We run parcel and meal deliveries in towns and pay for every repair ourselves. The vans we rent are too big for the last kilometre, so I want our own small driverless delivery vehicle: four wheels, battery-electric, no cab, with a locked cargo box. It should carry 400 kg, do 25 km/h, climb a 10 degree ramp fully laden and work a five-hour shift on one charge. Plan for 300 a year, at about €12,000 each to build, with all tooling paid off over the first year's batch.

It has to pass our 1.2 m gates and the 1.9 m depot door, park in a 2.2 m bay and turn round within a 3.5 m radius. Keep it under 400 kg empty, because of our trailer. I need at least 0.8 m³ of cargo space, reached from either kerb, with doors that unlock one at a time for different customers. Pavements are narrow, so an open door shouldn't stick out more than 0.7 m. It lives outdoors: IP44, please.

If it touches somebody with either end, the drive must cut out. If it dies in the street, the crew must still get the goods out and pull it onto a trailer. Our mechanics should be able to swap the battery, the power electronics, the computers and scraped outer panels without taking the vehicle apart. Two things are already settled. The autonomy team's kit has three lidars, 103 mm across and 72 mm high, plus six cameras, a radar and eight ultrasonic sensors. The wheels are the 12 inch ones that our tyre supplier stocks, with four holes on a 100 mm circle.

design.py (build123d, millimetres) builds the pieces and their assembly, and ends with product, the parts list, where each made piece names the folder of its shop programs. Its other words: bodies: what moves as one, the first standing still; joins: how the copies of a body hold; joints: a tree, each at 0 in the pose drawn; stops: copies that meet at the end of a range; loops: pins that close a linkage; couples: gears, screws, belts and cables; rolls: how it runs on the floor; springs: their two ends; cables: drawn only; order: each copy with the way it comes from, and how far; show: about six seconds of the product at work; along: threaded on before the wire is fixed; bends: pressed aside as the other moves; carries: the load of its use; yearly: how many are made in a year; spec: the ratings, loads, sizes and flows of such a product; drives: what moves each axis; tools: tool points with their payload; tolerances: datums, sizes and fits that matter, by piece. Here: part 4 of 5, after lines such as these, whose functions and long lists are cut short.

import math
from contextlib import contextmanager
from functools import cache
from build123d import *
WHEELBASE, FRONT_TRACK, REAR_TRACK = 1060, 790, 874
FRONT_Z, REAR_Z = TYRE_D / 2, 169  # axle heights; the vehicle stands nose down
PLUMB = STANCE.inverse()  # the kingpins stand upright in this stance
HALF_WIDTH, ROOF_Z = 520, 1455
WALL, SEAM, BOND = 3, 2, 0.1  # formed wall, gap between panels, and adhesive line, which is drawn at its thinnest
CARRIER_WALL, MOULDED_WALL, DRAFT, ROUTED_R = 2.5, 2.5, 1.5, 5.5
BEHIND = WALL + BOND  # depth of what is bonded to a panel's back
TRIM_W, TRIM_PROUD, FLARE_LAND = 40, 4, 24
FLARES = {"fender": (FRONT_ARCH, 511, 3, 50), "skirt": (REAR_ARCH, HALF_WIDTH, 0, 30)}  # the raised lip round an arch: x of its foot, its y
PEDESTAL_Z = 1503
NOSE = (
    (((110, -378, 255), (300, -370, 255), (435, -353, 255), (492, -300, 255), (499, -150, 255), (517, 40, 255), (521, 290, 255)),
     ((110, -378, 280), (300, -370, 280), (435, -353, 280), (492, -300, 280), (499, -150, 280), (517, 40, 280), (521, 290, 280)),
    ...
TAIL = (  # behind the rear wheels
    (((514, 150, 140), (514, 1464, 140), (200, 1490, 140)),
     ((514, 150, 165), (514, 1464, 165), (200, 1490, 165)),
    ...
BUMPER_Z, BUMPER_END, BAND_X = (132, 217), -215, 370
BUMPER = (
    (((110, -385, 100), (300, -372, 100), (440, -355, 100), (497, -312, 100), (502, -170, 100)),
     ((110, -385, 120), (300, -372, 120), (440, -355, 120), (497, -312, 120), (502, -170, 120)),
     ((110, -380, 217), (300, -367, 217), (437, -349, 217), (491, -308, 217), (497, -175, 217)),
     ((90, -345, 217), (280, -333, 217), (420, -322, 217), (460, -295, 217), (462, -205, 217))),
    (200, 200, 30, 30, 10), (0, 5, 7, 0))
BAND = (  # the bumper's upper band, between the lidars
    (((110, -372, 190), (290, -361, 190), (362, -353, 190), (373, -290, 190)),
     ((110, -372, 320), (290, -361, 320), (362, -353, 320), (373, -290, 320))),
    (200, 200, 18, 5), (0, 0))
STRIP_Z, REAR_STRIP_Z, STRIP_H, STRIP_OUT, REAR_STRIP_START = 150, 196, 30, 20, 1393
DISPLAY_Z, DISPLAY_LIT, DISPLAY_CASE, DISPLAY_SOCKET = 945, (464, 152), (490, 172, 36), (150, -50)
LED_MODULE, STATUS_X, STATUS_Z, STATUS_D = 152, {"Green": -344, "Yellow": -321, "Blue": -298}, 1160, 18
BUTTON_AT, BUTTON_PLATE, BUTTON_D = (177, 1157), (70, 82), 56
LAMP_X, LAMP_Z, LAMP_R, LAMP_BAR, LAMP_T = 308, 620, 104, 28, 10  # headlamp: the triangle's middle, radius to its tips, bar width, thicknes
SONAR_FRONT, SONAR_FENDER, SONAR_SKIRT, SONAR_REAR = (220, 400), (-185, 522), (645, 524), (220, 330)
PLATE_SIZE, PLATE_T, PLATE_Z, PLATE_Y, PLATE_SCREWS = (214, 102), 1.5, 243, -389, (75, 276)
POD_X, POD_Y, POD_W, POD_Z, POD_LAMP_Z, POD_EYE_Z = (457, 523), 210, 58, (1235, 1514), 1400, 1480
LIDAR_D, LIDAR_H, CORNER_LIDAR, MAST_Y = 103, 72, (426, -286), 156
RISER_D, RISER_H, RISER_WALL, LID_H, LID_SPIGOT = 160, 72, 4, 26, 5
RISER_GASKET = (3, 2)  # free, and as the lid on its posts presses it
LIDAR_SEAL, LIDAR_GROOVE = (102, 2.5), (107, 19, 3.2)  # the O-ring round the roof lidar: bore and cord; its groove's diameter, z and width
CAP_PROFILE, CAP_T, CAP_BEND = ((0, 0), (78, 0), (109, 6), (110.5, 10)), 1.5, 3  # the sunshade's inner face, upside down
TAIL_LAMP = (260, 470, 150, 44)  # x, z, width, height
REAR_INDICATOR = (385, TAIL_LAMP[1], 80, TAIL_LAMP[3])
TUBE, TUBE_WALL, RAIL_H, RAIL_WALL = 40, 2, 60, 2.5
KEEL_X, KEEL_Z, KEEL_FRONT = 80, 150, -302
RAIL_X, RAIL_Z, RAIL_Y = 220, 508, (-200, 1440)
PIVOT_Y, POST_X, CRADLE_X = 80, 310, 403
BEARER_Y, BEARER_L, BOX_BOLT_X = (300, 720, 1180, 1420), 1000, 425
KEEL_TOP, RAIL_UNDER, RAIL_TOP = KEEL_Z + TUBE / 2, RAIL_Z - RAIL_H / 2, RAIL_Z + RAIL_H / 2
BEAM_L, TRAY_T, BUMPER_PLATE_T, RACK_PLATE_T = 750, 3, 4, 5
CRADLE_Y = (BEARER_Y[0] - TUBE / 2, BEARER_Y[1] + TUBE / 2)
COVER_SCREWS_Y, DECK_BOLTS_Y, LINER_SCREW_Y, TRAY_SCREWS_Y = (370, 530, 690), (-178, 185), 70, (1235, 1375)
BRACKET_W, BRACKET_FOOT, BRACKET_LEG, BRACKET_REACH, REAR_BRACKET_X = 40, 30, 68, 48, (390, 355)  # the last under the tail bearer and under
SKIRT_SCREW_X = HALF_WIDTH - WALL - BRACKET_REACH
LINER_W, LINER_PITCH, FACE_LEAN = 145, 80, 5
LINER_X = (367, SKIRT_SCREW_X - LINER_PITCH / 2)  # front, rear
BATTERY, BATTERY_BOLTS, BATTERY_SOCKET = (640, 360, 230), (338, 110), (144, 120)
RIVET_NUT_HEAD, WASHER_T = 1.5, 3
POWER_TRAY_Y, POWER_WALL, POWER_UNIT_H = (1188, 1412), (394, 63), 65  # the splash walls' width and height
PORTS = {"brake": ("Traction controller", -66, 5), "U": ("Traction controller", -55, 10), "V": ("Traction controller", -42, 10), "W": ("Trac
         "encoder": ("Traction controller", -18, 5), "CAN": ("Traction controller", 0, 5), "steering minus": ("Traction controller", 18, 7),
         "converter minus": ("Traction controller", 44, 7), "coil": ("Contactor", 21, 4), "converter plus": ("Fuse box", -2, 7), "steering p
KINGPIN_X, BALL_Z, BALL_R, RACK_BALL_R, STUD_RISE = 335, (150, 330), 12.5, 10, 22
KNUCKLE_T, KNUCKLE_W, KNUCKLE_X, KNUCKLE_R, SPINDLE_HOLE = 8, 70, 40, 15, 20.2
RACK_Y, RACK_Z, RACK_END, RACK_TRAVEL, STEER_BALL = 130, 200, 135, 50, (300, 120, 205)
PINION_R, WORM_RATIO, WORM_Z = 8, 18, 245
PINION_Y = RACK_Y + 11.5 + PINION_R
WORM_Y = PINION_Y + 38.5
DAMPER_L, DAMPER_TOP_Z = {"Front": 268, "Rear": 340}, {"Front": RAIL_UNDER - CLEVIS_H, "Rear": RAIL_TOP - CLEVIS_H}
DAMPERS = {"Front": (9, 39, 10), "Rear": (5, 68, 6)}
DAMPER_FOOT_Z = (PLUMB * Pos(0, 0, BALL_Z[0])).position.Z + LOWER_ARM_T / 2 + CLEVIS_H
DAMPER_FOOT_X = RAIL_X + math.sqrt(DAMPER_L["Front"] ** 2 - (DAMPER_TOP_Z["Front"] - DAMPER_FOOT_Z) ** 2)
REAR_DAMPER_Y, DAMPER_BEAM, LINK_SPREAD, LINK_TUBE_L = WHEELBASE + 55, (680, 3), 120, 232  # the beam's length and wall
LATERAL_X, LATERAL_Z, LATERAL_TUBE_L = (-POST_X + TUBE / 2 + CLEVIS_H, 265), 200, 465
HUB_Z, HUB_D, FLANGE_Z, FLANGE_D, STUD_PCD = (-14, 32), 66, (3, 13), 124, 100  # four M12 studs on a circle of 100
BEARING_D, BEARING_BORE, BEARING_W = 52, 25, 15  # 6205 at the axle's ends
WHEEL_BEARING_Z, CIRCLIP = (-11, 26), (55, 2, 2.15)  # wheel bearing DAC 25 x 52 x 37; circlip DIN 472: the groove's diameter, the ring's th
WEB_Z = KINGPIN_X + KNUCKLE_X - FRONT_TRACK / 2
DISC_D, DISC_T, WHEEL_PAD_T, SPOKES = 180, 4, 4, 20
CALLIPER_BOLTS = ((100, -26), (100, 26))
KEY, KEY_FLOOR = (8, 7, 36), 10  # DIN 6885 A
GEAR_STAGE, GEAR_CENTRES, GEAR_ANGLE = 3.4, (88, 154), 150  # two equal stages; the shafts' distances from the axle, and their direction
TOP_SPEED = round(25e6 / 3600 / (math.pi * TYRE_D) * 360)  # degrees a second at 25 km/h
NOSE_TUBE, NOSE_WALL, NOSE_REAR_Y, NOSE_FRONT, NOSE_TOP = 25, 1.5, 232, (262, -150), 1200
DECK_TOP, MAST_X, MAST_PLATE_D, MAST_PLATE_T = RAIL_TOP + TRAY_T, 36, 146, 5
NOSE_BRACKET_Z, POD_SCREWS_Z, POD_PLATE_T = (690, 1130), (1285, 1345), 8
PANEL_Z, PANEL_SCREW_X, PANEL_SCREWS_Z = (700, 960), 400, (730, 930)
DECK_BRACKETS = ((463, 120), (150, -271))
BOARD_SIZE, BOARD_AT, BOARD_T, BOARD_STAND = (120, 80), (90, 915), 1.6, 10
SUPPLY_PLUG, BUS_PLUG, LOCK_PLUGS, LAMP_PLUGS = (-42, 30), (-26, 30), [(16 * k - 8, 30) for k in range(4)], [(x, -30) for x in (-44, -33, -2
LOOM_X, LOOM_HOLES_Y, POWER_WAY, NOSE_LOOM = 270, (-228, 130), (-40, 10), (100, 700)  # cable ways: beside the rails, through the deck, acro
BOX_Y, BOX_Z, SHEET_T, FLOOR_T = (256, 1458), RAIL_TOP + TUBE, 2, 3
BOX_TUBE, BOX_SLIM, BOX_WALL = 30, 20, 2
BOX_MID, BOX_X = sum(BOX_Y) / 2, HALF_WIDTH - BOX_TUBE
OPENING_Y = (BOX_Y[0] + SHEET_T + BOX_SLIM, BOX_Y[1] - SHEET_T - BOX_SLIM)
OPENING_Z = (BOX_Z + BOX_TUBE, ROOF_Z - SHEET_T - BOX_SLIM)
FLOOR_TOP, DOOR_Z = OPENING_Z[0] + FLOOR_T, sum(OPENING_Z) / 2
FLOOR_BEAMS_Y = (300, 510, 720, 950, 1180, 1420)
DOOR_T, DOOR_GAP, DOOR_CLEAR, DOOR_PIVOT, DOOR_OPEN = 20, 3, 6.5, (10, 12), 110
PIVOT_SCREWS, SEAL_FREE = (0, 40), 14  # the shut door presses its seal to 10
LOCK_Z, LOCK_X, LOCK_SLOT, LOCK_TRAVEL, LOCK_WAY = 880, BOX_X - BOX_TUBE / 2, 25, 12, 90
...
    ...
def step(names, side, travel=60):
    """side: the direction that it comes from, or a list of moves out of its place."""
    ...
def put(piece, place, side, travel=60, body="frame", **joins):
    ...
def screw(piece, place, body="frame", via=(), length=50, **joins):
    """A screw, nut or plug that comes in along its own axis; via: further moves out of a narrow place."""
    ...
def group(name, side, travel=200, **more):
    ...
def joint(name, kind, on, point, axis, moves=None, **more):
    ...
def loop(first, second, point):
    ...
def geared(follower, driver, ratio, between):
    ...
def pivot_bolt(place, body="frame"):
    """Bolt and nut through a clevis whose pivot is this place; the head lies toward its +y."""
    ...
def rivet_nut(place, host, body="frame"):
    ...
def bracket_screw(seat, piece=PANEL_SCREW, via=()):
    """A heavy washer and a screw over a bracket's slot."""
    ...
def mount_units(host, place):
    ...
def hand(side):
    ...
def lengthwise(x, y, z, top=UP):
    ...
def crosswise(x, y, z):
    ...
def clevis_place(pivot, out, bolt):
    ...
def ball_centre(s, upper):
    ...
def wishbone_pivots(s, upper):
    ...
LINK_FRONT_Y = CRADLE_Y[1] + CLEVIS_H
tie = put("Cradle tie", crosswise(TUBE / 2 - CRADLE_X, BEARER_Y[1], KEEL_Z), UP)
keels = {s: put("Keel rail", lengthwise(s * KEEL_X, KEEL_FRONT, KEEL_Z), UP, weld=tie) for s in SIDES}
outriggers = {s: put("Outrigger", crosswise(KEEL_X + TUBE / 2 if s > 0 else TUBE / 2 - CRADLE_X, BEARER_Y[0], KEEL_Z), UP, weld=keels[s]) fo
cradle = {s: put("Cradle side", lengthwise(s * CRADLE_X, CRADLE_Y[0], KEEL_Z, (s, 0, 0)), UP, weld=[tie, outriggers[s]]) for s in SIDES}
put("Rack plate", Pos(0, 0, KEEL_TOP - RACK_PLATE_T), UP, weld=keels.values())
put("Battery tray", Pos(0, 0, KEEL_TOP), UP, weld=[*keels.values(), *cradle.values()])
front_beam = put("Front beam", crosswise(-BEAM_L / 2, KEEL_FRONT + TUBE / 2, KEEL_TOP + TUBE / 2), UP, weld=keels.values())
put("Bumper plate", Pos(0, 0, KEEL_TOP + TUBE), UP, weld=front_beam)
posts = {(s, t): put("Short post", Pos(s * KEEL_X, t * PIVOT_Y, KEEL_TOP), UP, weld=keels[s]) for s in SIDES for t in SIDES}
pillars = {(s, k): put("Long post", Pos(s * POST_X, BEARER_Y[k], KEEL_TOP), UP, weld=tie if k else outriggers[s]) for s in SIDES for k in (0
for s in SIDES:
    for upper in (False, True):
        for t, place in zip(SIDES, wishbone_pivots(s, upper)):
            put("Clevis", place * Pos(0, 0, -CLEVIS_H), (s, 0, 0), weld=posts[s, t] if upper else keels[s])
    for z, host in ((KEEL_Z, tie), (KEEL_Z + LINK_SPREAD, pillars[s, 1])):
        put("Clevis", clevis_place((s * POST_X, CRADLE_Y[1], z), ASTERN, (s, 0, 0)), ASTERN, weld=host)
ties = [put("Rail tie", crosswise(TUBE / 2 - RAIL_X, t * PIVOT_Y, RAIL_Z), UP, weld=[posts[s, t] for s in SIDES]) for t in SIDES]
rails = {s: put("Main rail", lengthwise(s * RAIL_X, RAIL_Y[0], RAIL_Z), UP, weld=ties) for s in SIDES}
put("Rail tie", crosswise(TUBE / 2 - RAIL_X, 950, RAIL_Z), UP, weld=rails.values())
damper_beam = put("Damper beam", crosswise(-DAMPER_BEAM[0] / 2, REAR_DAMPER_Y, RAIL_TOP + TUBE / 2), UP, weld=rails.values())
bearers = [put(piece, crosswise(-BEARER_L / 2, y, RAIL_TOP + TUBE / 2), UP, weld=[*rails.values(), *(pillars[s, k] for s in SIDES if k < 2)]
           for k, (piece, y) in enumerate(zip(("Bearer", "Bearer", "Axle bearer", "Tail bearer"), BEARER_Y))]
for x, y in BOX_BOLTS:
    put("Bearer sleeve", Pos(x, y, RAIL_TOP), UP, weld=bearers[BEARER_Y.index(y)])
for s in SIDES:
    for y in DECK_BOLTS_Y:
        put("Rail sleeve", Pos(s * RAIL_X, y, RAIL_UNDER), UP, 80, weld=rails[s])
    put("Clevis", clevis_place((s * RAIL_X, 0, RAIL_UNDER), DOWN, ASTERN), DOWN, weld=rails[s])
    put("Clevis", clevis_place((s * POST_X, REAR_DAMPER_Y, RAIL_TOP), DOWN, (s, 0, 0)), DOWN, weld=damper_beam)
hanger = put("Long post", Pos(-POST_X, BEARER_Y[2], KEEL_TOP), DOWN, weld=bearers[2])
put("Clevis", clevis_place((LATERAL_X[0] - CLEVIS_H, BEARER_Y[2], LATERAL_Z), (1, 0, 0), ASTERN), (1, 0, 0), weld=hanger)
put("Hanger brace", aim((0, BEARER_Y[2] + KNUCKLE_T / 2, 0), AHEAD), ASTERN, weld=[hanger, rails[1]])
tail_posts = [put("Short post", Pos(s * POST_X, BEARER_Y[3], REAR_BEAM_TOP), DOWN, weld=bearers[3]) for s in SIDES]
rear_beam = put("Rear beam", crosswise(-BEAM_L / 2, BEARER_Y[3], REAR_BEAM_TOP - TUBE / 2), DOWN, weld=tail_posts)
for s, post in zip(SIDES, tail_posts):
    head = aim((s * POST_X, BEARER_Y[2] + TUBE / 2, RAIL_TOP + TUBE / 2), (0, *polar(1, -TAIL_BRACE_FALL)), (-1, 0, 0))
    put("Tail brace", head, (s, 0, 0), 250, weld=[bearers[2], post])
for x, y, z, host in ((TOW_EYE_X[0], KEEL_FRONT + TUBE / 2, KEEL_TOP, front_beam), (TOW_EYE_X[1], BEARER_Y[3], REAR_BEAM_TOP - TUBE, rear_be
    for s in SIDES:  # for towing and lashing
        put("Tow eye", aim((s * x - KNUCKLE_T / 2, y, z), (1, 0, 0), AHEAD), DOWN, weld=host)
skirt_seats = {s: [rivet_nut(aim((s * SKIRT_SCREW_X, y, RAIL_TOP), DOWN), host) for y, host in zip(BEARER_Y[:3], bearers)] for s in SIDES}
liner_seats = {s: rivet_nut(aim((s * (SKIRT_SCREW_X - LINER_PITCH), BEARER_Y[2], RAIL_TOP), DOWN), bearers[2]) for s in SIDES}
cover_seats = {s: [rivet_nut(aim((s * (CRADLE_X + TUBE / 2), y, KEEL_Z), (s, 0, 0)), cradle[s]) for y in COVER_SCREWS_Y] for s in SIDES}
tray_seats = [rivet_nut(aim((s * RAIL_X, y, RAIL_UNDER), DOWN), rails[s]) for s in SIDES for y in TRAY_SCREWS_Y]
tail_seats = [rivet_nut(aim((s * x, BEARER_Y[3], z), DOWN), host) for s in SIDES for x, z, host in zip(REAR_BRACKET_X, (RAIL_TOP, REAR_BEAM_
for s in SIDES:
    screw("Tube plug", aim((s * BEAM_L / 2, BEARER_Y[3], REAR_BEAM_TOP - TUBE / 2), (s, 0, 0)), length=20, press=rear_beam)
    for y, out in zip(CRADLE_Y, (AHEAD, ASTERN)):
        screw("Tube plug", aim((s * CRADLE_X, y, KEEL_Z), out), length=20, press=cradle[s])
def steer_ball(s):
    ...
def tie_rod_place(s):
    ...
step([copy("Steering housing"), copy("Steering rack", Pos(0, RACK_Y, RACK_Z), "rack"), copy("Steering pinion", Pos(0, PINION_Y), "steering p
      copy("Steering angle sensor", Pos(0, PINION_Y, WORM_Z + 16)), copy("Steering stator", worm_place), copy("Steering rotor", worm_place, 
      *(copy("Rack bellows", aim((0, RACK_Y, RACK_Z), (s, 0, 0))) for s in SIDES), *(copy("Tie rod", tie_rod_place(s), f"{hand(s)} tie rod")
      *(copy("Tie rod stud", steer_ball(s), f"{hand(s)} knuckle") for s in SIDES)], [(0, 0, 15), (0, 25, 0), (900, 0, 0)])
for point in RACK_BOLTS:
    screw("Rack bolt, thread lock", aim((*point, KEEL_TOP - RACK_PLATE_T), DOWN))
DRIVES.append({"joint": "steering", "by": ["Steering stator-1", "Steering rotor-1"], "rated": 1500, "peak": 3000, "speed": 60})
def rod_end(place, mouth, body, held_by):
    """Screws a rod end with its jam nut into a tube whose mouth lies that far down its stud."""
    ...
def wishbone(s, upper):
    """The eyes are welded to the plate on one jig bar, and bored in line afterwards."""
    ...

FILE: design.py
def damper(end, s, foot, top, bolt, carrier, side):
    """A coil-over damper between a carrier and the frame; its stroke is the suspension's range."""
    name, along = f"{hand(s)} {end.lower()} damper", (Vector(top) - Vector(foot)).normalized()
    low, high = (clevis_place(point, along, bolt) for point in (foot, top))
    stroke = [-DAMPERS[end][0], DAMPERS[end][1]]
    parts = [copy(f"{end} damper", low, name), copy(f"{end} damper rod", high, name + " rod"), copy(f"{end} spring", low * Pos(0, 0, spring_seats(end)[0]), name)]
    step(parts + [copy(f"{end} damper ball", low, carrier), copy(f"{end} damper ball", high)], side, 300)
    joint(name + " eye", "ball", "frame", top, along, name + " rod")
    joint(name, "slide", name + " rod", foot, along, range=stroke)
    loop(name, carrier, foot)
    STOPS.extend({"joint": name, "at": limit, "between": parts[:2]} for limit in stroke)
    seats = [at(*(Vector(foot) + along * z)) for z in spring_seats(end)]
    SPRINGS.append({"copy": parts[2], "from": [name, seats[0]], "to": [name + " rod", seats[1]]})
    return low, high


def hub_place(s, rear):
    """On the axle in the wheel's middle plane, z outward and x ahead."""
    return (Pos(s * REAR_TRACK / 2, WHEELBASE, REAR_Z) if rear else PLUMB * Pos(s * FRONT_TRACK / 2, 0, FRONT_Z)) * aim((0, 0, 0), (s, 0, 0), AHEAD)


def inward(place, *point):
    return place * aim(point, DOWN)

for s in SIDES:
    knuckle, hub = f"{hand(s)} knuckle", hub_place(s, False)
    swung_down = {f"{piece}-{1 + (s < 0)}": way((0, 0, -42)) for piece in ("Tie rod", "Tie rod stud")}
    studs = [PLUMB * Pos(s * KINGPIN_X, 0, BALL_Z[0]), PLUMB * aim((s * KINGPIN_X, 0, BALL_Z[1]), DOWN), steer_ball(s)]
    with group(f"{hand(s)} front corner", (s, 0, 0), 500, aside=swung_down):
        lower = wishbone(s, False)
        with group(knuckle, axis_of(PLUMB)):
            web = put("Knuckle", PLUMB * aim((s * KINGPIN_X, 0, FRONT_Z), UP, (s, 0, 0)), UP, body=knuckle)
            for stud in studs[:2]:
                put("Taper boss", stud * Pos(0, 0, STUD_RISE), axis_of(stud), 20, knuckle, weld=web)
            put("Spindle", hub, (s, 0, 0), body=knuckle, weld=web)
            arm = PLUMB * aim((s * KINGPIN_X, 0, STEER_BALL[2] + STUD_RISE + KNUCKLE_T * (s < 0)), (0, 0, s), (s, 0, 0))
            arm = put("Steering arm", arm, Plane(PLUMB).y_dir, KNUCKLE_W, knuckle, weld=web)
            put("Taper boss", studs[2] * Pos(0, 0, STUD_RISE), axis_of(PLUMB), 20, knuckle, weld=arm)
            put("Calliper bracket", hub * Pos(0, 0, WEB_Z - KNUCKLE_T), Plane(hub).x_dir, body=knuckle, weld=web)
        screw("Pivot nut", studs[0] * Pos(0, 0, STUD_NUT_Z), knuckle)
        upper = wishbone(s, True)
        screw("Pivot nut", studs[1] * Pos(0, 0, STUD_NUT_Z), knuckle)
        low, high = damper("Front", s, (s * DAMPER_FOOT_X, 0, DAMPER_FOOT_Z), (s * RAIL_X, 0, DAMPER_TOP_Z["Front"]), ASTERN, lower, (-s, 0, 0))
        pivot_bolt(low, lower)
    for pivot in (*wishbone_pivots(s, False), *wishbone_pivots(s, True), high):
        pivot_bolt(pivot)
    screw("Pivot nut", studs[2] * Pos(0, 0, STUD_NUT_Z), knuckle)
    joint(f"{hand(s)} kingpin", "ball", lower, ball_centre(s, False), axis_of(PLUMB), knuckle)
    joint(f"{hand(s)} tie rod", "ball", "rack", (s * RACK_END, RACK_Y, RACK_Z), Plane(tie_rod_place(s)).x_dir)
    loop(upper, knuckle, ball_centre(s, True))
    loop(f"{hand(s)} tie rod", knuckle, steer_ball(s).position)

# ---------------------------------------------------------------- 3. the rear axle on five links
axle = Pos(0, WHEELBASE, REAR_Z)
motor, counter = (axle * aim((0, *p), (1, 0, 0)) for p in (MOTOR_AT, COUNTER_AT))
with group("rear axle", DOWN, 400):
    step([copy("Axle housing", axle, "axle"), copy("Differential", axle * aim((0, 0, 0), (1, 0, 0)), "differential"), copy("Countershaft", counter, "countershaft"),
          copy("Traction rotor", motor, "traction rotor"), *(copy(piece, motor, "axle") for piece in ("Traction stator", "Parking brake", "Motor encoder")),
          *(copy("Half shaft", hub_place(s, True), f"{hand(s)} rear wheel") for s in SIDES),
          *(copy("Axle bearing", hub_place(s, True) * Pos(0, 0, WEB_Z - BEARING_W), "axle") for s in SIDES)], DOWN, 300)
    damper_eyes = [damper("Rear", s, *((s * POST_X, REAR_DAMPER_Y, DAMPER_TOP_Z["Rear"] - drop) for drop in (DAMPER_L["Rear"], 0)), (s, 0, 0), "axle", UP) for s in SIDES]
    for low, _ in damper_eyes:
        pivot_bolt(low, "axle")
for _, high in damper_eyes:
    pivot_bolt(high)


def link(piece, name, length, start, end, bolt, side):
    """A tube with a rod end at the frame and one at the axle."""
    start, end = Vector(start), Vector(end)
    along, mouth = (end - start).normalized(), ((end - start).length - length) / 2
    ends = clevis_place(start, -along, bolt), clevis_place(end, along, bolt)
    with group(name, side, 200):
        put(piece, aim(start + along * mouth, along), UP, body=name)
        rod_end(ends[0], mouth, name, "frame")
        rod_end(ends[1], mouth, name, "axle")
    pivot_bolt(ends[0])
    pivot_bolt(ends[1], "axle")
    joint(name, "ball", "frame", start, along)
    if name == "left lower link":
        joint("axle", "ball", name, end, along)
    else:
        loop(name, "axle", end)


for s in SIDES:
    for level, k in (("lower", 0), ("upper", 1)):
        link("Trailing link", f"{hand(s)} {level} link", LINK_TUBE_L, (s * POST_X, LINK_FRONT_Y, KEEL_Z + k * LINK_SPREAD),
             (s * POST_X, WHEELBASE, REAR_Z + (k - 0.5) * LINK_SPREAD), (s, 0, 0), [(0, 0, 100), (s * 300, 0, 0)] if k else DOWN)
link("Lateral rod", "lateral rod", LATERAL_TUBE_L, (LATERAL_X[0], BEARER_Y[2], LATERAL_Z), (LATERAL_X[1], BEARER_Y[2], LATERAL_Z), ASTERN, DOWN)
for name, point in (("differential", (0, 0)), ("countershaft", COUNTER_AT), ("traction rotor", MOTOR_AT)):
    joint(name, "hinge", "axle", (40, WHEELBASE + point[0], REAR_Z + point[1]), (1, 0, 0))
for k, s in enumerate(SIDES, 1):
    geared(f"{hand(s)} rear wheel", "differential", 1, [f"Half shaft-{k}", "Differential-1"])
DRIVES.append({"joint": "differential", "by": ["Traction stator-1", "Traction rotor-1"], "rated": 104, "peak": 384, "speed": TOP_SPEED, "brake": True})
geared("countershaft", "differential", -GEAR_STAGE, ["Countershaft-1", "Differential-1"])
geared("traction rotor", "countershaft", -GEAR_STAGE, ["Traction rotor-1", "Countershaft-1"])

# ---------------------------------------------------------------- 4. hubs, brakes and wheels
WHEELS = []
for rear in (False, True):
    for s in SIDES:
        hub, out = hub_place(s, rear), (s, 0, 0)
        wheel, carrier = f"{hand(s)} {'rear' if rear else 'front'} wheel", "axle" if rear else f"{hand(s)} knuckle"
        if rear:
            put("Hub key", hub * aim((KEY_FLOOR, 0, sum(HUB_Z) / 2), (1, 0, 0), UP), AHEAD, 20, wheel)
        with group(wheel + " hub", out, 100):
            boss = put("Rear hub" if rear else "Front hub", hub, out, body=wheel)
            if not rear:
                seat = hub * Pos(0, 0, WHEEL_BEARING_Z[0])
                step([copy("Bearing outer ring", seat, wheel, press=boss), copy("Bearing inner ring", seat, carrier)], out)
                put("Hub circlip", hub * Pos(0, 0, WHEEL_BEARING_Z[1]), out, body=wheel, snap=boss)
            put("Brake disc", hub * Pos(0, 0, FLANGE_Z[0] - DISC_T), (-s, 0, 0), body=wheel)
            for point in STUDS:
                screw("Wheel stud, thread lock", inward(hub, *point, FLANGE_Z[0] - DISC_T), wheel)
        screw("Hub nut", hub * Pos(0, 0, (HUB_Z if rear else WHEEL_BEARING_Z)[1]), wheel if rear else carrier)
        put("Calliper", hub, Plane(hub).x_dir, 30, carrier)
        for point in CALLIPER_BOLTS:
            screw("Calliper bolt, thread lock", inward(hub, *point, WEB_Z - KNUCKLE_T), carrier)
        rim, tyre = copy("Wheel rim", hub, wheel), copy("Tyre", hub, wheel)
        step([rim, tyre], out, 200)
        for point in STUDS:
            screw("Wheel nut", hub * Pos(*point, FLANGE_Z[1] + WHEEL_PAD_T), wheel)
        put("Wheel cover", hub, out, body=wheel, press=rim)  # its spring ring grips the rim
        joint(wheel, "hinge", carrier, hub.position, (1, 0, 0))
        WHEELS.append([wheel, tyre])

# ---------------------------------------------------------------- 5. battery, power electrics, bumper
put("Battery", Pos(0, sum(CRADLE_Y) / 2, KEEL_TOP + TRAY_T), (1, 0, 0), 900)
for point in battery_bolts():
    screw("Battery bolt", Pos(*point, KEEL_TOP + TRAY_T + 4))
    screw("Battery nut", aim((*point, KEEL_TOP), DOWN))
with group("power tray", DOWN):  # it drops out with its units
    under = Pos(0, 0, RAIL_UNDER - RIVET_NUT_HEAD - TRAY_T)
    put("Cable entry", under * Pos(0, POWER_TRAY_Y[0] + TRAY_T), ASTERN, 20, press=put("Power tray", under, UP))
    mount_units("power tray", Pos(0, 0, RAIL_UNDER - RIVET_NUT_HEAD))
for seat in tray_seats:
    screw(PANEL_SCREW, seat * Pos(0, 0, TRAY_T))
LEDGE_UNDER = KEEL_TOP + TUBE + BUMPER_PLATE_T


def bracket(panel, cage, screw_at, foot_side, out, depth=WALL, lean=0, piece="Panel bracket"):
    """Bonds a bracket to a panel's back. Its slot lies over the screw, its foot reaches toward foot_side, and out is about the way to the panel."""
    screw_at, foot_side, out = Vector(screw_at), Vector(foot_side), Vector(out)

    def meets(point):
        return on_skin(cage, tuple(point + out * 90), tuple(-out), depth, 90)
    for _ in range(3):
        normal = axis_of(meets(screw_at + foot_side * BRACKET_FOOT / 2))
        out = (normal - foot_side * normal.dot(foot_side)).normalized()
    corners = [(aim(screw_at, out, foot_side.cross(out)) * Pos(s * BRACKET_W / 2, *polar(y, -lean))).position for s in SIDES for y in (2 * SHEET_T, BRACKET_FOOT)]
    reach = min((meets(corner).position - corner).dot(out) for corner in corners) - BOND / 2
    place = aim(screw_at + out * reach, out, foot_side.cross(out))
    return place * aim((0, 0, -BRACKET_REACH), AHEAD), put(piece, place, -out, glue=panel)


def panel_part(piece, nut, place, wall):
    screw(piece, place)
    screw(nut, inward(place, 0, 0, -wall))


def lidar(place, name):
    parts = [copy("Lidar base", place), copy("Lidar window", place), copy("Lidar rotor", place, name)]
    step(parts, UP, 40)
    joint(name, "hinge", "frame", (place * Pos(0, 0, 30)).position, UP)
    DRIVES.append({"joint": name, "by": parts[::2], "rated": 0.02, "peak": 0.05, "speed": 3600})


with group("bumper", [(0, 0, 2), (0, -300, 0)]):
    put("Bumper", HERE, UP)
    put("Front touch strip", HERE, AHEAD, glue="Bumper-1")
with group("bumper band", AHEAD):
    band = put("Bumper band", HERE, AHEAD)
    for s in SIDES:
        bracket(band, BAND, (*bumper_screws()[2 * (s < 0)], BUMPER_Z[1]), UP, AHEAD)
    for turn in (0, 180):
        put("Plate post", Pos(0, 0, PLATE_SCREWS[1]) * Rot(0, turn, 0) * Pos(0, 0, -PLATE_SCREWS[1]), AHEAD, glue=band)
for k, point in enumerate(bumper_screws()):  # every other one holds a bracket of the band too
    bracket_screw(Pos(*point, BUMPER_Z[1] - SHEET_T * (k % 2)), "Bumper screw")
    screw("Bumper nut", aim((*point, LEDGE_UNDER - BUMPER_PLATE_T), DOWN))
put("Number plate", aim((0, PLATE_Y + PLATE_T, PLATE_Z), AHEAD), AHEAD)
for s in SIDES:
    screw("Plastics screw", aim((s * PLATE_SCREWS[0], PLATE_Y, PLATE_SCREWS[1]), AHEAD))
    lidar(Pos(s * CORNER_LIDAR[0], CORNER_LIDAR[1], LEDGE_UNDER) * Rot(0, 0, 90 * s), f"{hand(s)} lidar")
    screw("Lidar screw, thread lock", aim((s * CORNER_LIDAR[0], CORNER_LIDAR[1], LEDGE_UNDER - BUMPER_PLATE_T), DOWN))

# ---------------------------------------------------------------- 6. the nose frame with its electronics
UPRIGHT_BACK = NOSE_REAR_Y + NOSE_TUBE / 2
TOP_MID = NOSE_TOP + NOSE_TUBE / 2
with group("nose frame", UP):
    deck = put("Nose deck", Pos(0, 0, RAIL_TOP), UP)
    rears = {s: put("Rear upright", Pos(s * SKIRT_SCREW_X, NOSE_REAR_Y, DECK_TOP), UP, weld=deck) for s in SIDES}
    fronts = {s: put("Front upright", Pos(s * NOSE_FRONT[0], NOSE_FRONT[1], DECK_TOP), UP, weld=deck) for s in SIDES}
    inners = {s: put("Panel upright", Pos(s * PANEL_SCREW_X, NOSE_REAR_Y, DECK_TOP), UP, weld=deck) for s in SIDES}
    beam = put("Nose beam", crosswise(-SKIRT_SCREW_X - NOSE_TUBE / 2, NOSE_REAR_Y, TOP_MID), UP, weld=[*rears.values(), *inners.values()])
    tops = [put("Nose rail", lengthwise(s * NOSE_FRONT[0], NOSE_FRONT[1] - NOSE_TUBE / 2, TOP_MID), UP, weld=[beam, fronts[s]]) for s in SIDES]
    mast_beams = [put("Mast beam", crosswise(NOSE_TUBE / 2 - NOSE_FRONT[0], y, TOP_MID), UP, weld=tops) for y in (MAST_Y, NOSE_FRONT[1] + NOSE_TUBE)]
    masts = [put("Mast", Pos(s * MAST_X, MAST_Y, NOSE_TOP + NOSE_TUBE), UP, weld=mast_beams[0]) for s in SIDES]
    put("Mast plate", Pos(0, MAST_Y, MAST_TOP - MAST_PLATE_T), UP, weld=masts)
    for s in SIDES:
        put("Pod plate", aim((s * (POD_X[0] - POD_PLATE_T / 2) - POD_PLATE_T / 2, 0, 0), (1, 0, 0)), UP, weld=beam)
    side_seats = {s: [rivet_nut(aim((s * SKIRT_SCREW_X, UPRIGHT_BACK, z), ASTERN), rears[s]) for z in NOSE_BRACKET_Z] for s in SIDES}
    panel_seats = [rivet_nut(aim((s * PANEL_SCREW_X, UPRIGHT_BACK, z), ASTERN), inners[s]) for s in SIDES for z in PANEL_SCREWS_Z]
    for s in SIDES:
        place = Pos(s * LINER_X[0], LINER_SCREW_Y, RAIL_TOP)
        seats = [rivet_nut(inward(place, *point, 0), deck) for point in LINER_HOLES]
        put("Wheel liner", place * Pos(0, 0, -RIVET_NUT_HEAD), DOWN)
        for seat in seats:
            screw(PANEL_SCREW, seat * Pos(0, 0, SHEET_T))
    for point in DECK_WAYS:
        put("Deck grommet", Pos(*point, DECK_TOP), UP, 20, press=deck)
    mount_units("deck", Pos(0, 0, DECK_TOP))
for s in SIDES:
    for y in DECK_BOLTS_Y:
        screw("Deck bolt", Pos(s * RAIL_X, y, DECK_TOP))
        screw("Body nut", aim((s * RAIL_X, y, RAIL_UNDER), DOWN))

# ---------------------------------------------------------------- 7. the nose, bonded on a bench and lowered over its frame
deck_nuts = []
with group("nose", UP, 1300):
    carrier = put("Face carrier", HERE, AHEAD)
    put("Fascia", HERE, AHEAD, glue=carrier)
    for s in SIDES:
        Hand = hand(s).capitalize()
        with group(f"{hand(s)} fender", (s, -0.2, 0)):
            fender = put(f"{Hand} fender", HERE, UP, glue=carrier)
            corner = put(f"{Hand} corner lamp", HERE, (-s, 0.4, 0), glue=fender)
        flank = put(f"{Hand} nose side", HERE, (s, -0.2, 0), glue=[carrier, corner])
        put(f"{Hand} corner lens", HERE, (s, 0, 0), glue=corner)
        led = corner_led_place(s)
        put("Indicator LED", led, -axis_of(led), glue=corner)
        beside, before = ((s * x, y, DECK_TOP + RIVET_NUT_HEAD) for x, y in DECK_BRACKETS)
        deck_nuts.append(rivet_nut(*bracket(fender, NOSE, beside, UP, (s, 0, 0), piece="Fender bracket")))
        deck_nuts.append(rivet_nut(*bracket(carrier, NOSE, before, UP, AHEAD, BEHIND + CARRIER_WALL, FACE_LEAN, "Face bracket")))
        for seat in side_seats[s]:
            bracket(flank, NOSE, (seat * Pos(0, 0, SHEET_T)).position, AHEAD, (s, 0, 0))
    put("Cowl", HERE, (0, -1, 1), glue=carrier)
    for s in SIDES:
        Hand = hand(s).capitalize()
        put(f"{Hand} seam tape", HERE, (-s, 1, -0.2), glue=["Cowl-1", f"{Hand} nose side-1"])
        screw("Call button", on_side(NOSE, s, *BUTTON_AT) * Pos(0, 0, BOND), glue=f"{Hand} nose side-1")
    for piece in ("Upper face panel", "Lower face panel"):
        put(piece, HERE, AHEAD, glue=carrier)
    for colour, x in STATUS_X.items():
        put(f"{colour} status lamp", status_place(x), -axis_of(status_place(x)), glue=carrier)
    for s in SIDES:
        lamp, Hand = headlamp_place(s), hand(s).capitalize()
        with group(f"{hand(s)} headlamp", ASTERN, 80):
            housing = put("Headlamp housing", lamp, UP, glue=carrier)
            put("Headlamp board", lamp * Pos(0, 0, LAMP_BOARD_Z), axis_of(lamp))
            for point in LAMP_SCREWS:
                screw("Lamp screw", lamp * Pos(*point, LAMP_BOARD_Z + BOARD_T))
            put("Light guide", lamp * Pos(0, 0, 2 - LAMP_T), axis_of(lamp), glue=housing)
        put(f"{Hand} display mount", HERE, ASTERN, glue=carrier)
    put("Display", display_place(), -axis_of(display_place()))
    for s in SIDES:
        for t in SIDES:
            screw("Plastics screw", inward(display_place(), s * (DISPLAY_CASE[0] / 2 + 10), t * 45, -6))
    for s, name, tub, fittings in ((-1, "Charging flap", "Charge pocket", (("Charge socket", SOCKET_AT), ("Isolator", ISOLATOR_AT))),
                                   (1, "Service flap", "Service pocket", (("Release lock", ISOLATOR_AT),))):
        pin_x, pin_y, latch, out, body = s * flap_pivot()[0], flap_pivot()[1], latch_place(s), (s, 0, 0), name.lower()
        with group(tub.lower(), (-s, 0, 0), 100):
            pocket = put(tub, HERE, UP, glue=f"{hand(s).capitalize()} nose side-1")
            for piece, spot in fittings:
                panel_part(piece, piece + " nut", in_pocket(s, spot), WALL)
            if s < 0:
                screw("Socket cap", in_pocket(s, SOCKET_AT), press="Charge socket-1")
            catch = [copy("Latch barrel", latch, glue=pocket), copy("Latch plunger", latch)]
            step(catch, axis_of(latch))
            seat = aim((s * POCKET_X, pin_y, FLAP_MID), out, ASTERN)
            with group(body + " hinge", out, 80):
                fork = put("Hinge bracket", seat, UP)
                neck = put("Flap arm", aim((pin_x, pin_y, FLAP_MID + s * FLAP_ARM_H / 2), (0, 0, -s), (-s, 0, 0)), out, body=body)
                put("Flap pin", Pos(pin_x, pin_y, FLAP_MID - FLAP_PIN[1] / 2), UP, 100, press=fork)
            for y in HINGE_RIVETS:
                screw("Long rivet", inward(seat, 0, y, -WALL))
        with group(body, out, 40):
            strike = put("Latch strike", latch, (-s, 0, 0), body=body, glue=put(name, HERE, UP, body=body, glue=neck))
        joint(body, "hinge", "frame", (pin_x, pin_y, FLAP_MID), (0, 0, -s), range=[0, FLAP_OPEN], holds_by=[catch[1], strike])
    put("Badge", HERE, AHEAD, glue="Fascia-1")
    put("Nose seal", HERE, ASTERN, glue=["Cowl-1", "Left nose side-1", "Right nose side-1"])
for nut in deck_nuts:  # driven from below, through wide holes in the deck
    bracket_screw(nut * Pos(0, 0, TRAY_T - SHEET_T), SKIRT_SCREW, via=[(0, 0, -80), (0, 100, 0), (0, 0, -500)] if nut.position.Y < 0 else ())
for s in SIDES:
    for seat in side_seats[s]:
        bracket_screw(seat)
panel_place = aim((0, UPRIGHT_BACK + RIVET_NUT_HEAD, 0), AHEAD)
board = panel_place * Pos(*BOARD_AT)
with group("equipment panel", ASTERN):  # it comes out through the service hatch, and opens the way to the deck and the display
    put("Equipment panel", panel_place * Pos(0, 0, -TRAY_T), AHEAD)
    mount_units("panel", panel_place)
    for point in board_holes():
        screw("Board standoff", board * Pos(*point))
    put("Lock board", board * Pos(0, 0, BOARD_STAND), AHEAD)
    for point in board_holes():
        screw("Board screw, thread lock", board * Pos(*point, BOARD_STAND + BOARD_T))
for seat in panel_seats:
    screw(PANEL_SCREW, seat * Pos(0, 0, TRAY_T))

# ---------------------------------------------------------------- 8. the corner pods
for s in SIDES:
    inner, outer = pod_place(s, -1), pod_place(s, 1)
    with group(f"{hand(s)} pod", (s, 0, 0), 100):
        shell = put("Outer pod shell", outer, (s, 0, 0), glue=put("Inner pod shell", inner, UP))
        for piece, z in (("Marker lamp", POD_LAMP_Z), ("Camera", POD_EYE_Z)):
            screw(piece, aim((s * POD_X[1], POD_Y, z), (s, 0, 0), DOWN if piece == "Camera" else None), glue=shell)
    for z in POD_SCREWS_Z:
        screw("Pod screw", aim((s * (POD_X[0] - POD_PLATE_T), POD_Y, z), (-s, 0, 0)))
    Hand = hand(s).capitalize()
    STEPS[-1].append({"put": [copy(f"{Hand} pod sealant", glue=[shell, "Cowl-1", f"{Hand} nose side-1"])], "in_place": "poured"})

# ---------------------------------------------------------------- 9. the cargo box: TIG-welded frame, bonded skins, doors and locks
RAIL_MID_X, HEAD_MID = HALF_WIDTH - BOX_TUBE / 2, OPENING_Z[1] + BOX_SLIM / 2
DOORS = []


def side_rail_place(s, z, facing):
    """Its +x outward and its +y toward the door."""
    along = Vector(s, 0, 0).cross(Vector(facing))
    return aim((s * RAIL_MID_X, OPENING_Y[along.Y < 0], z), along, (s, 0, 0))


def lock_seat(s, end):
    return aim((s * LOCK_X, BOX_MID + end * BOX_TUBE / 2, LOCK_Z), (0, end, 0), (s, 0, 0))


def door_name(s, end):
    return f"{hand(s)} {'front' if end < 0 else 'rear'} door"


def door(s, end, lock, bolt):
    """end: -1 for the front leaf, 1 for the rear; the leaves open away from each other."""
    name, out = door_name(s, end), (s, 0, 0)
    edge_y = OPENING_Y[end > 0] - end * DOOR_GAP
    leaf = aim((s * HALF_WIDTH, edge_y, DOOR_Z), (-s, 0, 0), (0, -end, 0))
    pivots = [aim((s * (HALF_WIDTH - DOOR_PIVOT[0]), edge_y - end * DOOR_PIVOT[1], z), facing, (0, -end, 0)) for z, facing in zip(OPENING_Z, (UP, DOWN))]
    knee, heel = (Vector(pivots[0].position.X - s * v, pivots[0].position.Y - end * u, DOOR_Z + STAY_Z) for u, v in (STAY_DOOR, STAY_SHELF))
    rivet_nut(Pos(heel.X, heel.Y, DOOR_Z), f"Shelf-{1 + (end > 0)}")
    with group(name, out, 100, aside={bolt: way((0, end * LOCK_TRAVEL, 0))}):
        tray = put("Cargo door", leaf, UP, body=name)
        for y in (-STIFFENER_Z, STIFFENER_Z):
            put("Door stiffener", leaf * aim((6, y, SHEET_T + 7.5), (1, 0, 0)), (-s, 0, 0), body=name, glue=tray)
        put("Door pull", leaf * aim((PULL_X, 0, 0), DOWN), out, body=name, glue=tray)
        striker = put("Door striker", aim((s * (HALF_WIDTH - SHEET_T), BOX_MID + end * (BOX_TUBE / 2 + LOCK_SLOT - 1), LOCK_Z), out, (0, end, 0)), (-s, 0, 0), body=name, glue=tray)
        for pivot in pivots:
            adjuster = [copy("Height screw", pivot * Pos(0, 0, PIVOT_PIN_L), name)] if pivot is pivots[0] else []
            step([copy("Pivot block", pivot, name, glue=tray), copy("Pivot pin", pivot), *adjuster], (-s, 0, 0))
        rib_x = HALF_WIDTH - SHEET_T - BOX_SLIM / 2
        rib = put("Door rib", aim((s * rib_x, knee.Y, DOOR_Z - RIB_L / 2), UP, (0, s, 0)), (-s, 0, 0), body=name, glue=tray)
        seats = [rivet_nut(aim((s * (rib_x - BOX_SLIM / 2), knee.Y, knee.Z + z), (-s, 0, 0)), rib, name) for z in STAY_SCREWS]
        line = aim(heel, UP, knee - heel)
        stay = [copy("Stay channel", line, name + " stay"), copy("Stay slide", line, name + " stay slide")]
        step([*stay, copy("Stay bush", line), copy("Stay foot", aim(knee, UP, (0, s, 0)), name)], (-s, 0, 0))
        for seat in seats:
            screw(PANEL_SCREW, seat * Pos(0, 0, 4), name)
    for pivot in pivots:
        for x in PIVOT_SCREWS:
            screw("Pivot screw, thread lock", inward(pivot, x, 0, -BOX_WALL))
    screw(SKIRT_SCREW, line * Pos(0, 0, 7.2))
    unlocked = {name + " lock": LOCK_TRAVEL}
    joint(name + " lock", "slide", "frame", lock_seat(s, end).position, (0, end, 0), name + " bolt", range=[0, LOCK_TRAVEL])
    joint(name, "hinge", "frame", pivots[0].position, (0, 0, s * end), range=[0, DOOR_OPEN], after=unlocked, holds_by=[bolt, striker])
    joint(name + " stay", "hinge", "frame", heel, UP)
    joint(name + " stay slide", "slide", name + " stay", heel, (knee - heel).normalized(), range=[0, round(STAY_STROKE, 2)], after=unlocked)
    LOOPS.append({"between": [name + " stay slide", name], "at": at(*knee), "axis": way(UP)})
    STOPS.append({"joint": name, "at": DOOR_OPEN, "between": stay})
    DRIVES.append({"joint": name + " lock", "by": [lock, bolt], "rated": 40, "peak": 80, "speed": 50})
    DOORS.append((name, tray, s))

with group("cargo box", [(0, 20, 0), (0, 0, 1000)]):
    sills = [put("Box sill", side_rail_place(1, BOX_Z + BOX_TUBE / 2, UP), UP)]
    beams = [put("Floor beam", crosswise(-BOX_X, y, BOX_Z + BOX_TUBE / 2), UP, weld=sills) for y in FLOOR_BEAMS_Y]
    for x, y in BOX_BOLTS:
        put("Beam sleeve", Pos(x, y, BOX_Z), UP, weld=beams[FLOOR_BEAMS_Y.index(y)])
    sills.append(put("Box sill", side_rail_place(-1, BOX_Z + BOX_TUBE / 2, UP), UP, weld=beams))
    corners = {(s, end): put("Box corner post", Pos(s * RAIL_MID_X, OPENING_Y[end > 0] + end * BOX_SLIM / 2, BOX_Z), UP, weld=sills[s < 0]) for s in SIDES for end in SIDES}
    heads = [put("Box head rail", side_rail_place(s, HEAD_MID, DOWN), UP, weld=[corners[s, end] for end in SIDES]) for s in SIDES]
    bows = {end: put("Roof bow", crosswise(-BOX_X, BOX_MID + end * (SIDE_L / 2 + BOX_SLIM - BOX_TUBE / 2), HEAD_MID), UP, weld=[corners[s, end] for s in SIDES] if end else heads) for end in (-1, 0, 1)}
    floor = put("Box floor", Pos(0, BOX_MID, OPENING_Z[0]), [(0, 0, 5), (0, 1300, 0)], weld=beams)
    lock_posts = {s: put("Lock post", Pos(s * LOCK_X, BOX_MID, FLOOR_TOP), ASTERN, weld=[floor, bows[0]]) for s in SIDES}
    divider = put("Divider", aim((0, BOX_MID - SHEET_T / 2, (FLOOR_TOP + OPENING_Z[1]) / 2), ASTERN, (-1, 0, 0)), ASTERN, glue=[floor, bows[0]])
    for end, piece in ((-1, "Bulkhead"), (1, "Rear wall")):
        middle = BOX_MID + end * (SHELF_L + SHEET_T) / 2
        spine = [aim((SPINE_X, middle, z + SPINE_H / 2), (1, 0, 0)) for z in (FLOOR_TOP, DOOR_Z)]
        panels = [put("Spine panel", spine[0], [(0, 0, 35), (0, 700, 0)], glue=[floor, divider])] if end > 0 else []
        shelf = put("Shelf", aim((0, middle, DOOR_Z), DOWN, (-end, 0, 0)), [(0, 0, 35), (0, end * 700, 0)], glue=panels)
        panels += [put("Spine panel", spine[1], ASTERN, 700, glue=[shelf, divider])] if end > 0 else []
        put(piece, aim((0, BOX_Y[end > 0] + SHEET_T * (end < 0), 0), AHEAD), (0, end, 0), glue=[floor, bows[end], *panels, *(corners[s, end] for s in SIDES)])
    for wall, y, out in ((divider, BOX_MID - SHEET_T / 2, AHEAD), ("Bulkhead-1", BOX_Y[0] + SHEET_T, ASTERN)):
        put("Wall grommet", aim((BOX_CABLE_WAY[0], y, BOX_CABLE_WAY[1]), out), out, 20, press=wall)
    for s in SIDES:
        for end in SIDES:
            put("Post grommet", Pos(0, 0, LOCK_WAY) * lock_seat(s, end), (0, end, 0), 20, press=lock_posts[s])
    for x, z in SHELF_RIVETS:
        for piece, y in (("Shelf rivet", BOX_Y[0]), ("Long rivet", BOX_MID - 1.5 * SHEET_T), ("Shelf rivet", BOX_Y[1] - 2 * SHEET_T)):
            screw(piece, aim((x, y, z), AHEAD))
    bulkhead = aim((0, BOX_Y[0] + SHEET_T, 0), AHEAD)
    for point in DRIVER_WAYS:
        put("Blanking plug", inward(bulkhead, *point, 0), ASTERN, 20, press="Bulkhead-1")
    hatch_seats = [rivet_nut(inward(bulkhead, *point, 0), "Bulkhead-1") for point in HATCH_SCREWS]
    put("Hatch gasket", bulkhead * Pos(0, 0, -GASKET[1]), [(0, 60, 0), (1000, 0, 0)], glue="Bulkhead-1")
    put("Service hatch", bulkhead * Pos(0, 0, -RIVET_NUT_HEAD - SHEET_T), [(0, 60, 0), (1000, 0, 0)])
    for seat in hatch_seats:
        screw(PANEL_SCREW, seat * Pos(0, 0, SHEET_T), via=[(0, 60, 0), (1000, 0, 0)])
    stop_place = aim((STOP_AT[0], BOX_Y[1], STOP_AT[1]), ASTERN)
    panel_part("Emergency stop button", "Stop button nut", stop_place, SHEET_T)
for x, y in BOX_BOLTS:
    screw("Body bolt", Pos(x, y, FLOOR_TOP), via=[(x, 0, 0)])
    screw("Body nut", aim((x, y, RAIL_TOP), DOWN), via=[(x, 0, 0)])
for s in SIDES:
    locks = {end: [copy("Door lock", lock_seat(s, end)), copy("Lock bolt", lock_seat(s, end), door_name(s, end) + " bolt")] for end in SIDES}
    for parts in locks.values():
        step(parts, (s, 0, 0))
    for point in LOCK_BOLTS:
        screw("Lock screw", lock_seat(s, 1) * Pos(*point, 3), via=[(s * 100, 0, 0)])
        screw("Lock nut", lock_seat(s, -1) * Pos(*point, 3), via=[(s * 100, 0, 0)])
    put("Door seal", aim((s * BOX_X, BOX_MID, DOOR_Z), (s, 0, 0)), (s, 0, 0), glue=[sills[s < 0], heads[s < 0], lock_posts[s]])
    for end in SIDES:
        door(s, end, *locks[end])
roof = put("Box roof", Pos(0, BOX_MID, ROOF_Z - SHEET_T), UP, glue=[*heads, *bows.values()])
screw("Antenna", Pos(0, ANTENNA_Y, ROOF_Z), glue=roof)

# ---------------------------------------------------------------- 10. roof lidar, covers and skirts
mast = Pos(0, MAST_Y, PEDESTAL_Z)
lid = mast * Pos(0, 0, RISER_H - LID_SPIGOT)
for point in riser_screws():
    screw("Riser post", mast * Pos(*point, -WALL))
riser = put("Lidar riser", mast, UP, 100, glue="Cowl-1")
for a in (0, 90, 180, 270):
    screw("Camera", mast * aim((*polar(RISER_D / 2, a), RISER_EYE_Z), (*polar(1, a), 0), DOWN), glue=riser)
put("Riser gasket", mast * Pos(0, 0, RISER_H - RISER_GASKET[1]), UP, glue=riser)
with group("roof lidar", UP):
    put("Riser lid", lid, UP)
    put("Lidar seal", lid * Pos(0, 0, LIDAR_GROOVE[1] + LIDAR_GROOVE[2] / 2), UP)
    lidar(lid * Pos(0, 0, LID_H - LIDAR_SINK), "roof lidar")
    screw("Roof lidar screw, thread lock", inward(lid, 0, 0, 0))
for point in riser_screws():
    screw("Riser screw, thread lock", lid * Pos(*point, LID_H))
for point in CAP_POSTS:
    screw("Cap post", lid * Pos(*point, LID_H))
cap = lid * Pos(0, 0, LID_H + POST_H)
put("Lidar cap", cap * Rot(0, 180, 0), UP)
for point in CAP_POSTS:
    screw("Cap screw, thread lock", cap * Pos(*point, CAP_T))


def trim_place(s, panel, span):
    arch, x, yaw = FLARES[panel][:3]
    axis = Vector(polar(1, -yaw))
    return aim((s * (x + TRIM_PROUD - TRIM_W / 2), arch[0] + (TRIM_W / 2 - TRIM_PROUD) * math.sin(math.radians(yaw)), arch[1]), (s * axis.X, axis.Y, 0), (0, *polar(1, sum(span) / 2)))


def sonar(place, panel):
    screw("Ultrasonic sensor", place * Pos(0, 0, BOND), glue=panel)


for s in SIDES:
    Hand, out = hand(s).capitalize(), (s, 0, 0)
    put("Wheel liner", Pos(s * LINER_X[1], BEARER_Y[2], RAIL_TOP - RIVET_NUT_HEAD), [(0, 0, -20), (s * 250, 0, 0)])
    screw(PANEL_SCREW, liner_seats[s] * Pos(0, 0, SHEET_T))
    skirt_seats[s][2] *= Pos(0, 0, SHEET_T)  # this screw holds the liner too
    with group(f"{hand(s)} skirt", out):
        skirt = put(f"{Hand} skirt", HERE, UP)
        for seat in skirt_seats[s]:
            bracket(skirt, TAIL, seat.position, DOWN, out)
        sonar(on_side(TAIL, s, *SONAR_SKIRT), skirt)
    for k, seat in enumerate(skirt_seats[s]):
        if k < 2:  # above the side cover
            seat = aim((seat * Pos(0, 0, SHEET_T)).position, DOWN, out)
            put("Cover stop", seat, [(0, 0, -140), (s * 200, 0, 0)])
        bracket_screw(seat, SKIRT_SCREW, via=[(0, 0, -130), (s * 200, 0, 0)])
    with group(f"{hand(s)} side cover", [(s * 3, 0, 0), (0, 0, -115), (s * 200, 0, 0)]):
        cover = put(f"{Hand} side cover", HERE, UP)
        put(f"{Hand} sill blade", HERE, out, glue=cover)
    for seat in cover_seats[s]:
        screw(PANEL_SCREW, seat * Pos(0, 0, SHEET_T))
    put("Rear arch trim", trim_place(s, "skirt", REAR_TRIM), out, glue=skirt)
    put("Front arch trim", trim_place(s, "fender", FRONT_TRIM), [(0, 0, -8), (s * 100, 0, 0)], glue=f"{Hand} fender-1")
    sonar(on_side(NOSE, s, *SONAR_FENDER), f"{Hand} fender-1")
    sonar(on_front(NOSE, s * SONAR_FRONT[0], SONAR_FRONT[1]), "Fascia-1")
with group("tail", ASTERN):
    tail = put("Rear fascia", HERE, UP)
    for high, low in zip(tail_seats[::2], tail_seats[1::2]):
        bracket(tail, TAIL, high.position, DOWN, ASTERN)
        bracket(tail, TAIL, (low * Pos(0, 0, SHEET_T)).position, UP, ASTERN)
    for s in SIDES:
        sonar(on_rear(TAIL, s * SONAR_REAR[0], SONAR_REAR[1]), tail)
        for piece, (x, z, _, _) in (("Tail lamp", TAIL_LAMP), ("Rear indicator", REAR_INDICATOR)):
            screw(piece, on_rear(TAIL, s * x, z) * Pos(0, 0, BOND), glue=tail)
for seat in tail_seats:
    bracket_screw(seat)
put("Rear touch strip", HERE, ASTERN, 150, glue=tail)  # its rail carries its ends past the skirts, so it comes off with the fascia


# ================================================================ cables and brake lines
# Supply rails
#   48 V  LiFePO4 pack with a 200 A fuse at its terminal, 25 mm2, 150 A fuse, contactor: traction controller (70 A rated, 250 A peak), which feeds the motor
#         by three single cores of 25 mm2, reads its encoder and lifts the parking brake
#   48 V  ahead of the contactor, 20 A fuse, steering relay in the fuse box: steering unit, with its driver inside
#   48 V  20 A fuse, key main switch: voltage converter
#   48 V  charging, 30 A, 6 mm2: socket, two-pole charge relay, 40 A fuse at the pack's terminal. The socket is dead until its pilot contacts find a plug;
#         the vehicle controller then closes the relay, and holds the safety relay open so that the vehicle can't drive off
#   12 V  converter, 50 A, 60 A fuse, 10 mm2, backup charger, blade fuse box. The charger floats the 7 Ah battery at 13.7 V (40 A fuse, 6 mm2, the main switch's
#         second pole) and puts it on the rail only if the converter fails
#   12 V  blade fuses: brake actuator 25 A (4 mm2), computer 15 A (2.5 mm2); lock board 7.5 A, router 5 A, vehicle controller 3 A, safety relay 3 A (1 mm2)
#   The 48 V returns meet at the traction controller's negative stud. Leads of 4 mm2 and more are single cores; each thinner cable holds its own return.
#   The ties that hold the harness to the frame every 250, and the service loops at panel and tray, aren't drawn
# Drivers and inputs
#   vehicle controller  CAN to traction controller, steering unit, its angle sensor, brake actuator and BMS; serial to the lock board; eight ultrasonic sensors,
#                       call buttons, status lamps, the rear dampers' travel sensors, the socket's pilot and the charge relay's coil
#   driving computer    six cameras, radar, inertial unit with the antenna's GNSS lead, display and speaker; the router feeds and reads the three lidars and takes the 5G lead
#   lock board          four latch motors (1 A) with their state switches; headlamps, front and rear indicators, marker and tail lamps, stop lamps
#   safety relay        stop button and both safety edges in; drops the contactor, which cuts traction and lets the parking brake fall, and 6 s later the steering relay
#   Without power, the key release behind the service flap pulls all four latches by Bowden cables.
CABLES, TAKEN, _ = [], {}, None  # a coordinate given as _ stays as it was
RED, DARK, ORANGE = "red rubber", "black rubber", "orange rubber"
CORE = {4: 4.5, 6: 5.5, 10: 7, 25: 10}  # the outside diameter of a single core by its mm2


def lane(name, pitch=4):
    """The next free place in a bundle."""
    k = TAKEN[name] = TAKEN.get(name, -1) + 1
    return polar(pitch * math.sqrt(k), 137.5 * k)


def socket(unit, *points, at_x=None):
    """A unit's next free socket, and the way on from it."""
    k = TAKEN[unit] = TAKEN.get(unit, -1) + 1
    k, row = (k // 2, 5 - 10 * (k % 2)) if unit == "Vehicle controller" else (k, 0)
    return SOCKETS[unit] * Pos((k + 1) // 2 * (-1) ** k * 8 if at_x is None else at_x, row), *points


def port(name, *points):
    """A socket on the power tray, the straight way out through its wall, and the way on."""
    return socket(PORTS[name][0], (_, 1120, _), *points, at_x=PORTS[name][1])


def route(start, *points, lead):
    trail = [start.position, (start * Pos(0, 0, lead)).position]
    for point in points:
        trail.append(Vector([old if new is None else new for old, new in zip(trail[-1], point)]))
    return trail


def cable(d, finish, first, second, body="frame", hangs=False):
    """Each end is a place and the points that follow it; the first end may be on a moving body. Corners are rounded.
    hangs: from that body to the frame it hangs free, in a loop."""
    trail = route(*first, lead=4 * d) + route(*second, lead=4 * d)[::-1]
    corners = trail[:2]
    for point in trail[2:-2]:
        if min((point - corners[-1]).length, (point - trail[-2]).length) > 4 * d:
            corners.append(point)
    corners += trail[-2:]
    through = []
    for k, (a, b) in enumerate(zip(corners, corners[1:])):
        if hangs and k == 2:
            continue
        heading, cut = (b - a).normalized(), min(4 * d, (b - a).length / 2)
        ends = [a] if k == 0 else [b] if b is corners[-1] else [a + heading * cut, b - heading * cut] if (b - a).length > 9 * d else [(a + b) / 2]
        through += [[body if k < 2 else "frame", at(*point), way(heading)] for point in ends]
    CABLES.append({"d": d, "finish": finish, "through": through})


def loomed(d, finish, first, second, body="frame"):
    """A cable whose two ends meet in the loom across the nose."""
    y, z = (middle + off for middle, off in zip(NOSE_LOOM, lane("nose", 3.5)))
    cable(d, finish, *((*end, (_, _, z), (_, y, _)) for end in (first, second)), body)


def from_tray():
    """Forward under the cross ties, and up through the deck."""
    u, v = lane("power", 6)
    return (POWER_WAY[0] + u, 1020, 452 + v), (_, POWER_WAY[1] - v, _)


def beside_rail(s):
    u, v = lane(f"rail {s}", 3.6)
    return (s * LOOM_X + u, _, RAIL_Z + v), (_, LOOM_HOLES_Y[1] - v, _)


def from_tail(s):
    """Close to the rail, past the damper's bolt."""
    u, v = lane(f"tail {s}", 3.6)
    onward = beside_rail(s)
    return (s * (RAIL_X + 32) + u, _, RAIL_Z + v), (_, 1080, _), (onward[0][0], 1000, onward[0][2]), onward[1]


def from_bumper(s):
    u, v = lane(f"bumper {s}", 4.5)
    return (s * LOOM_X + u, LOOM_HOLES_Y[0] - v, 440), (_, _, 620), (s * (LOOM_X + 40), _, 660)


def from_box():
    u, v = lane("box", 3.7)
    return (BOX_CABLE_WAY[0] + u, _, BOX_CABLE_WAY[1] + v), (_, 190, _), (_, NOSE_LOOM[0], 1280)


def from_mast():
    u, v = lane("mast", 4.5)
    return (u, MAST_Y + v, _), (_, _, 1420), (_, NOSE_LOOM[0] + v, 1300)


def plug(point):
    return board * Pos(*point, BOARD_STAND + BOARD_T), (_, NOSE_LOOM[0], _)


def terminal(x):
    return (Pos(BATTERY_SOCKET[0] + x, sum(CRADLE_Y) / 2 + BATTERY_SOCKET[1], KEEL_TOP + TRAY_T + BATTERY[2] + 18),)


def on_motor(x, radius):
    return aim((x, WHEELBASE + MOTOR_AT[0], REAR_Z + MOTOR_AT[1] + radius), UP), (_, 860, 380), (_, 900, 450)


def at_switch(x, y, *points):
    return inward(in_pocket(-1, ISOLATOR_AT), x, y, -30), *points


cable(CORE[25], RED, (*terminal(26), (_, 1020, _)), port("pack plus"))
cable(CORE[25], DARK, (*terminal(10), (_, 800, _), (-60, 1020, _)), port("pack minus"))
cable(CORE[25], RED, socket("Fuse box", at_x=-19), socket("Contactor", at_x=10))
cable(CORE[25], RED, socket("Contactor", (_, 1215, _), at_x=-18), socket("Traction controller", at_x=58))
for phase, x, past in (("U", 189, -147), ("V", 202, -134), ("W", 215, -121)):
    cable(CORE[25], ORANGE, (*on_motor(x, 74), (past, 1020, _)), port(phase), "axle")
cable(5, DARK, (*on_motor(238, 56), (_, 1000, _), (-158, 1060, _)), port("brake"), "axle")
cable(5, DARK, (*on_motor(262, 24), (_, 1010, 440), (-110, 1060, _)), port("encoder"), "axle")
cable(7, ORANGE, (aim((120, WORM_Y, WORM_Z + 35), UP), (_, _, 440), (20, 400, _), (_, 1020, _)), port("steering plus"))
cable(7, DARK, (aim((140, WORM_Y, WORM_Z + 35), UP), (_, _, 448), (0, 400, _), (_, 1020, _)), port("steering minus"))
loomed(7, DARK, port("converter minus", *from_tray()), socket("Voltage converter", at_x=-36))
loomed(7, RED, port("converter plus", *from_tray()), at_switch(0, 6))
loomed(7, RED, socket("Voltage converter", at_x=-50), at_switch(0, -6, (-360, _, _)))
for x, finish in ((6, ORANGE), (-6, DARK)):
    loomed(CORE[6], finish, (*terminal(x - 10), (_, _, 450), (_, 500, _), (POWER_WAY[0] + x, 400, 462), (_, POWER_WAY[1] + 13, _)), socket("Charge relay"))
    loomed(CORE[6], finish, socket("Charge relay"), (inward(in_pocket(-1, SOCKET_AT), 1.5 * x, 0, -28),))
loomed(4, DARK, (inward(in_pocket(-1, SOCKET_AT), 0, 9, -28),), socket("Vehicle controller"))
loomed(4, DARK, socket("Charge relay"), socket("Vehicle controller"))
loomed(4, DARK, (*terminal(-26), (_, 560, 446), (POWER_WAY[0] - 12, 420, _), (_, POWER_WAY[1] - 6, _)), socket("Vehicle controller"))
loomed(5, DARK, port("CAN", *from_tray()), socket("Vehicle controller"))
loomed(4, DARK, port("coil", *from_tray()), socket("Safety relay"))
for end in ((aim((-33, PINION_Y, WORM_Z + 25), (-1, 0, 0)),), (aim((90, WORM_Y, WORM_Z + 35), UP), (_, _, 400))):
    u, v = lane("power", 6)
    loomed(4, DARK, (*end, (POWER_WAY[0] + u, _, 430), (_, POWER_WAY[1] - v, _)), socket("Vehicle controller"))
for area, first, second in ((10, "Voltage converter", "Backup charger"), (10, "Backup charger", "Blade fuse box"), (4, "Blade fuse box", "Brake actuator")):
    for finish in (RED, DARK):
        loomed(CORE[area], finish, socket(first), socket(second))
for unit, x in (("Backup battery", 8), ("Backup charger", -8)):
    loomed(CORE[6], RED, socket(unit), at_switch(x, 0, (-340 + x, _, _)))
loomed(CORE[6], DARK, socket("Backup battery"), socket("Backup charger"))
for unit, d in (("Driving computer", 8), ("Network router", 6), ("Vehicle controller", 6), ("Safety relay", 6)):
    loomed(d, RED, socket("Blade fuse box"), socket(unit))
for x in STATUS_X.values():
    loomed(3, DARK, (inward(status_place(x), 0, 0, -12), (_, NOSE_LOOM[0], _)), socket("Vehicle controller"))
loomed(6, RED, socket("Blade fuse box"), plug(SUPPLY_PLUG))
loomed(4, DARK, socket("Vehicle controller"), plug(BUS_PLUG))
for first, seconds in (("Vehicle controller", ("Brake actuator", "Safety relay")), ("Driving computer", ("Vehicle controller", "Network router", "Radar", "Inertial unit", "Speaker"))):
    for second in seconds:
        loomed(4, DARK, socket(first), socket(second))
loomed(6, DARK, (inward(display_place(), *DISPLAY_SOCKET, -DISPLAY_CASE[2] - 8),), socket("Driving computer"))
loomed(6, DARK, (inward(lid, *LIDAR_LEAD, LID_H - LIDAR_SINK), (_, _, 1550), (_, MAST_Y + 4, 1520), *from_mast()[1:]), socket("Network router"))
for a in (0, 90, 180, 270):
    loomed(3, DARK, (mast * aim((*polar(RISER_D / 2 - 26, a), RISER_EYE_Z), (*polar(-1, a), 0)), *from_mast()), socket("Driving computer"))
for y, unit in ((3, "Network router"), (-3, "Inertial unit")):
    loomed(4, DARK, (aim((0, ANTENNA_Y + y, ROOF_Z - 12), DOWN), (_, _, 1400), *from_box()), socket(unit))
loomed(4, DARK, (inward(stop_place, 0, 0, -46), (_, 1350, _), *from_box()), socket("Safety relay"))
loomed(4, DARK, (inward(on_front(BUMPER, LOOM_X, STRIP_Z), 0, 0, BOND), (_, -250, _), *from_bumper(1)), socket("Safety relay"))
loomed(4, DARK, (inward(on_rear(TAIL, LOOM_X, REAR_STRIP_Z), 0, 0, BOND), (_, 1452, 260), (_, _, 420), (RAIL_X + 32, 1380, 470), *from_tail(1)), socket("Safety relay"))
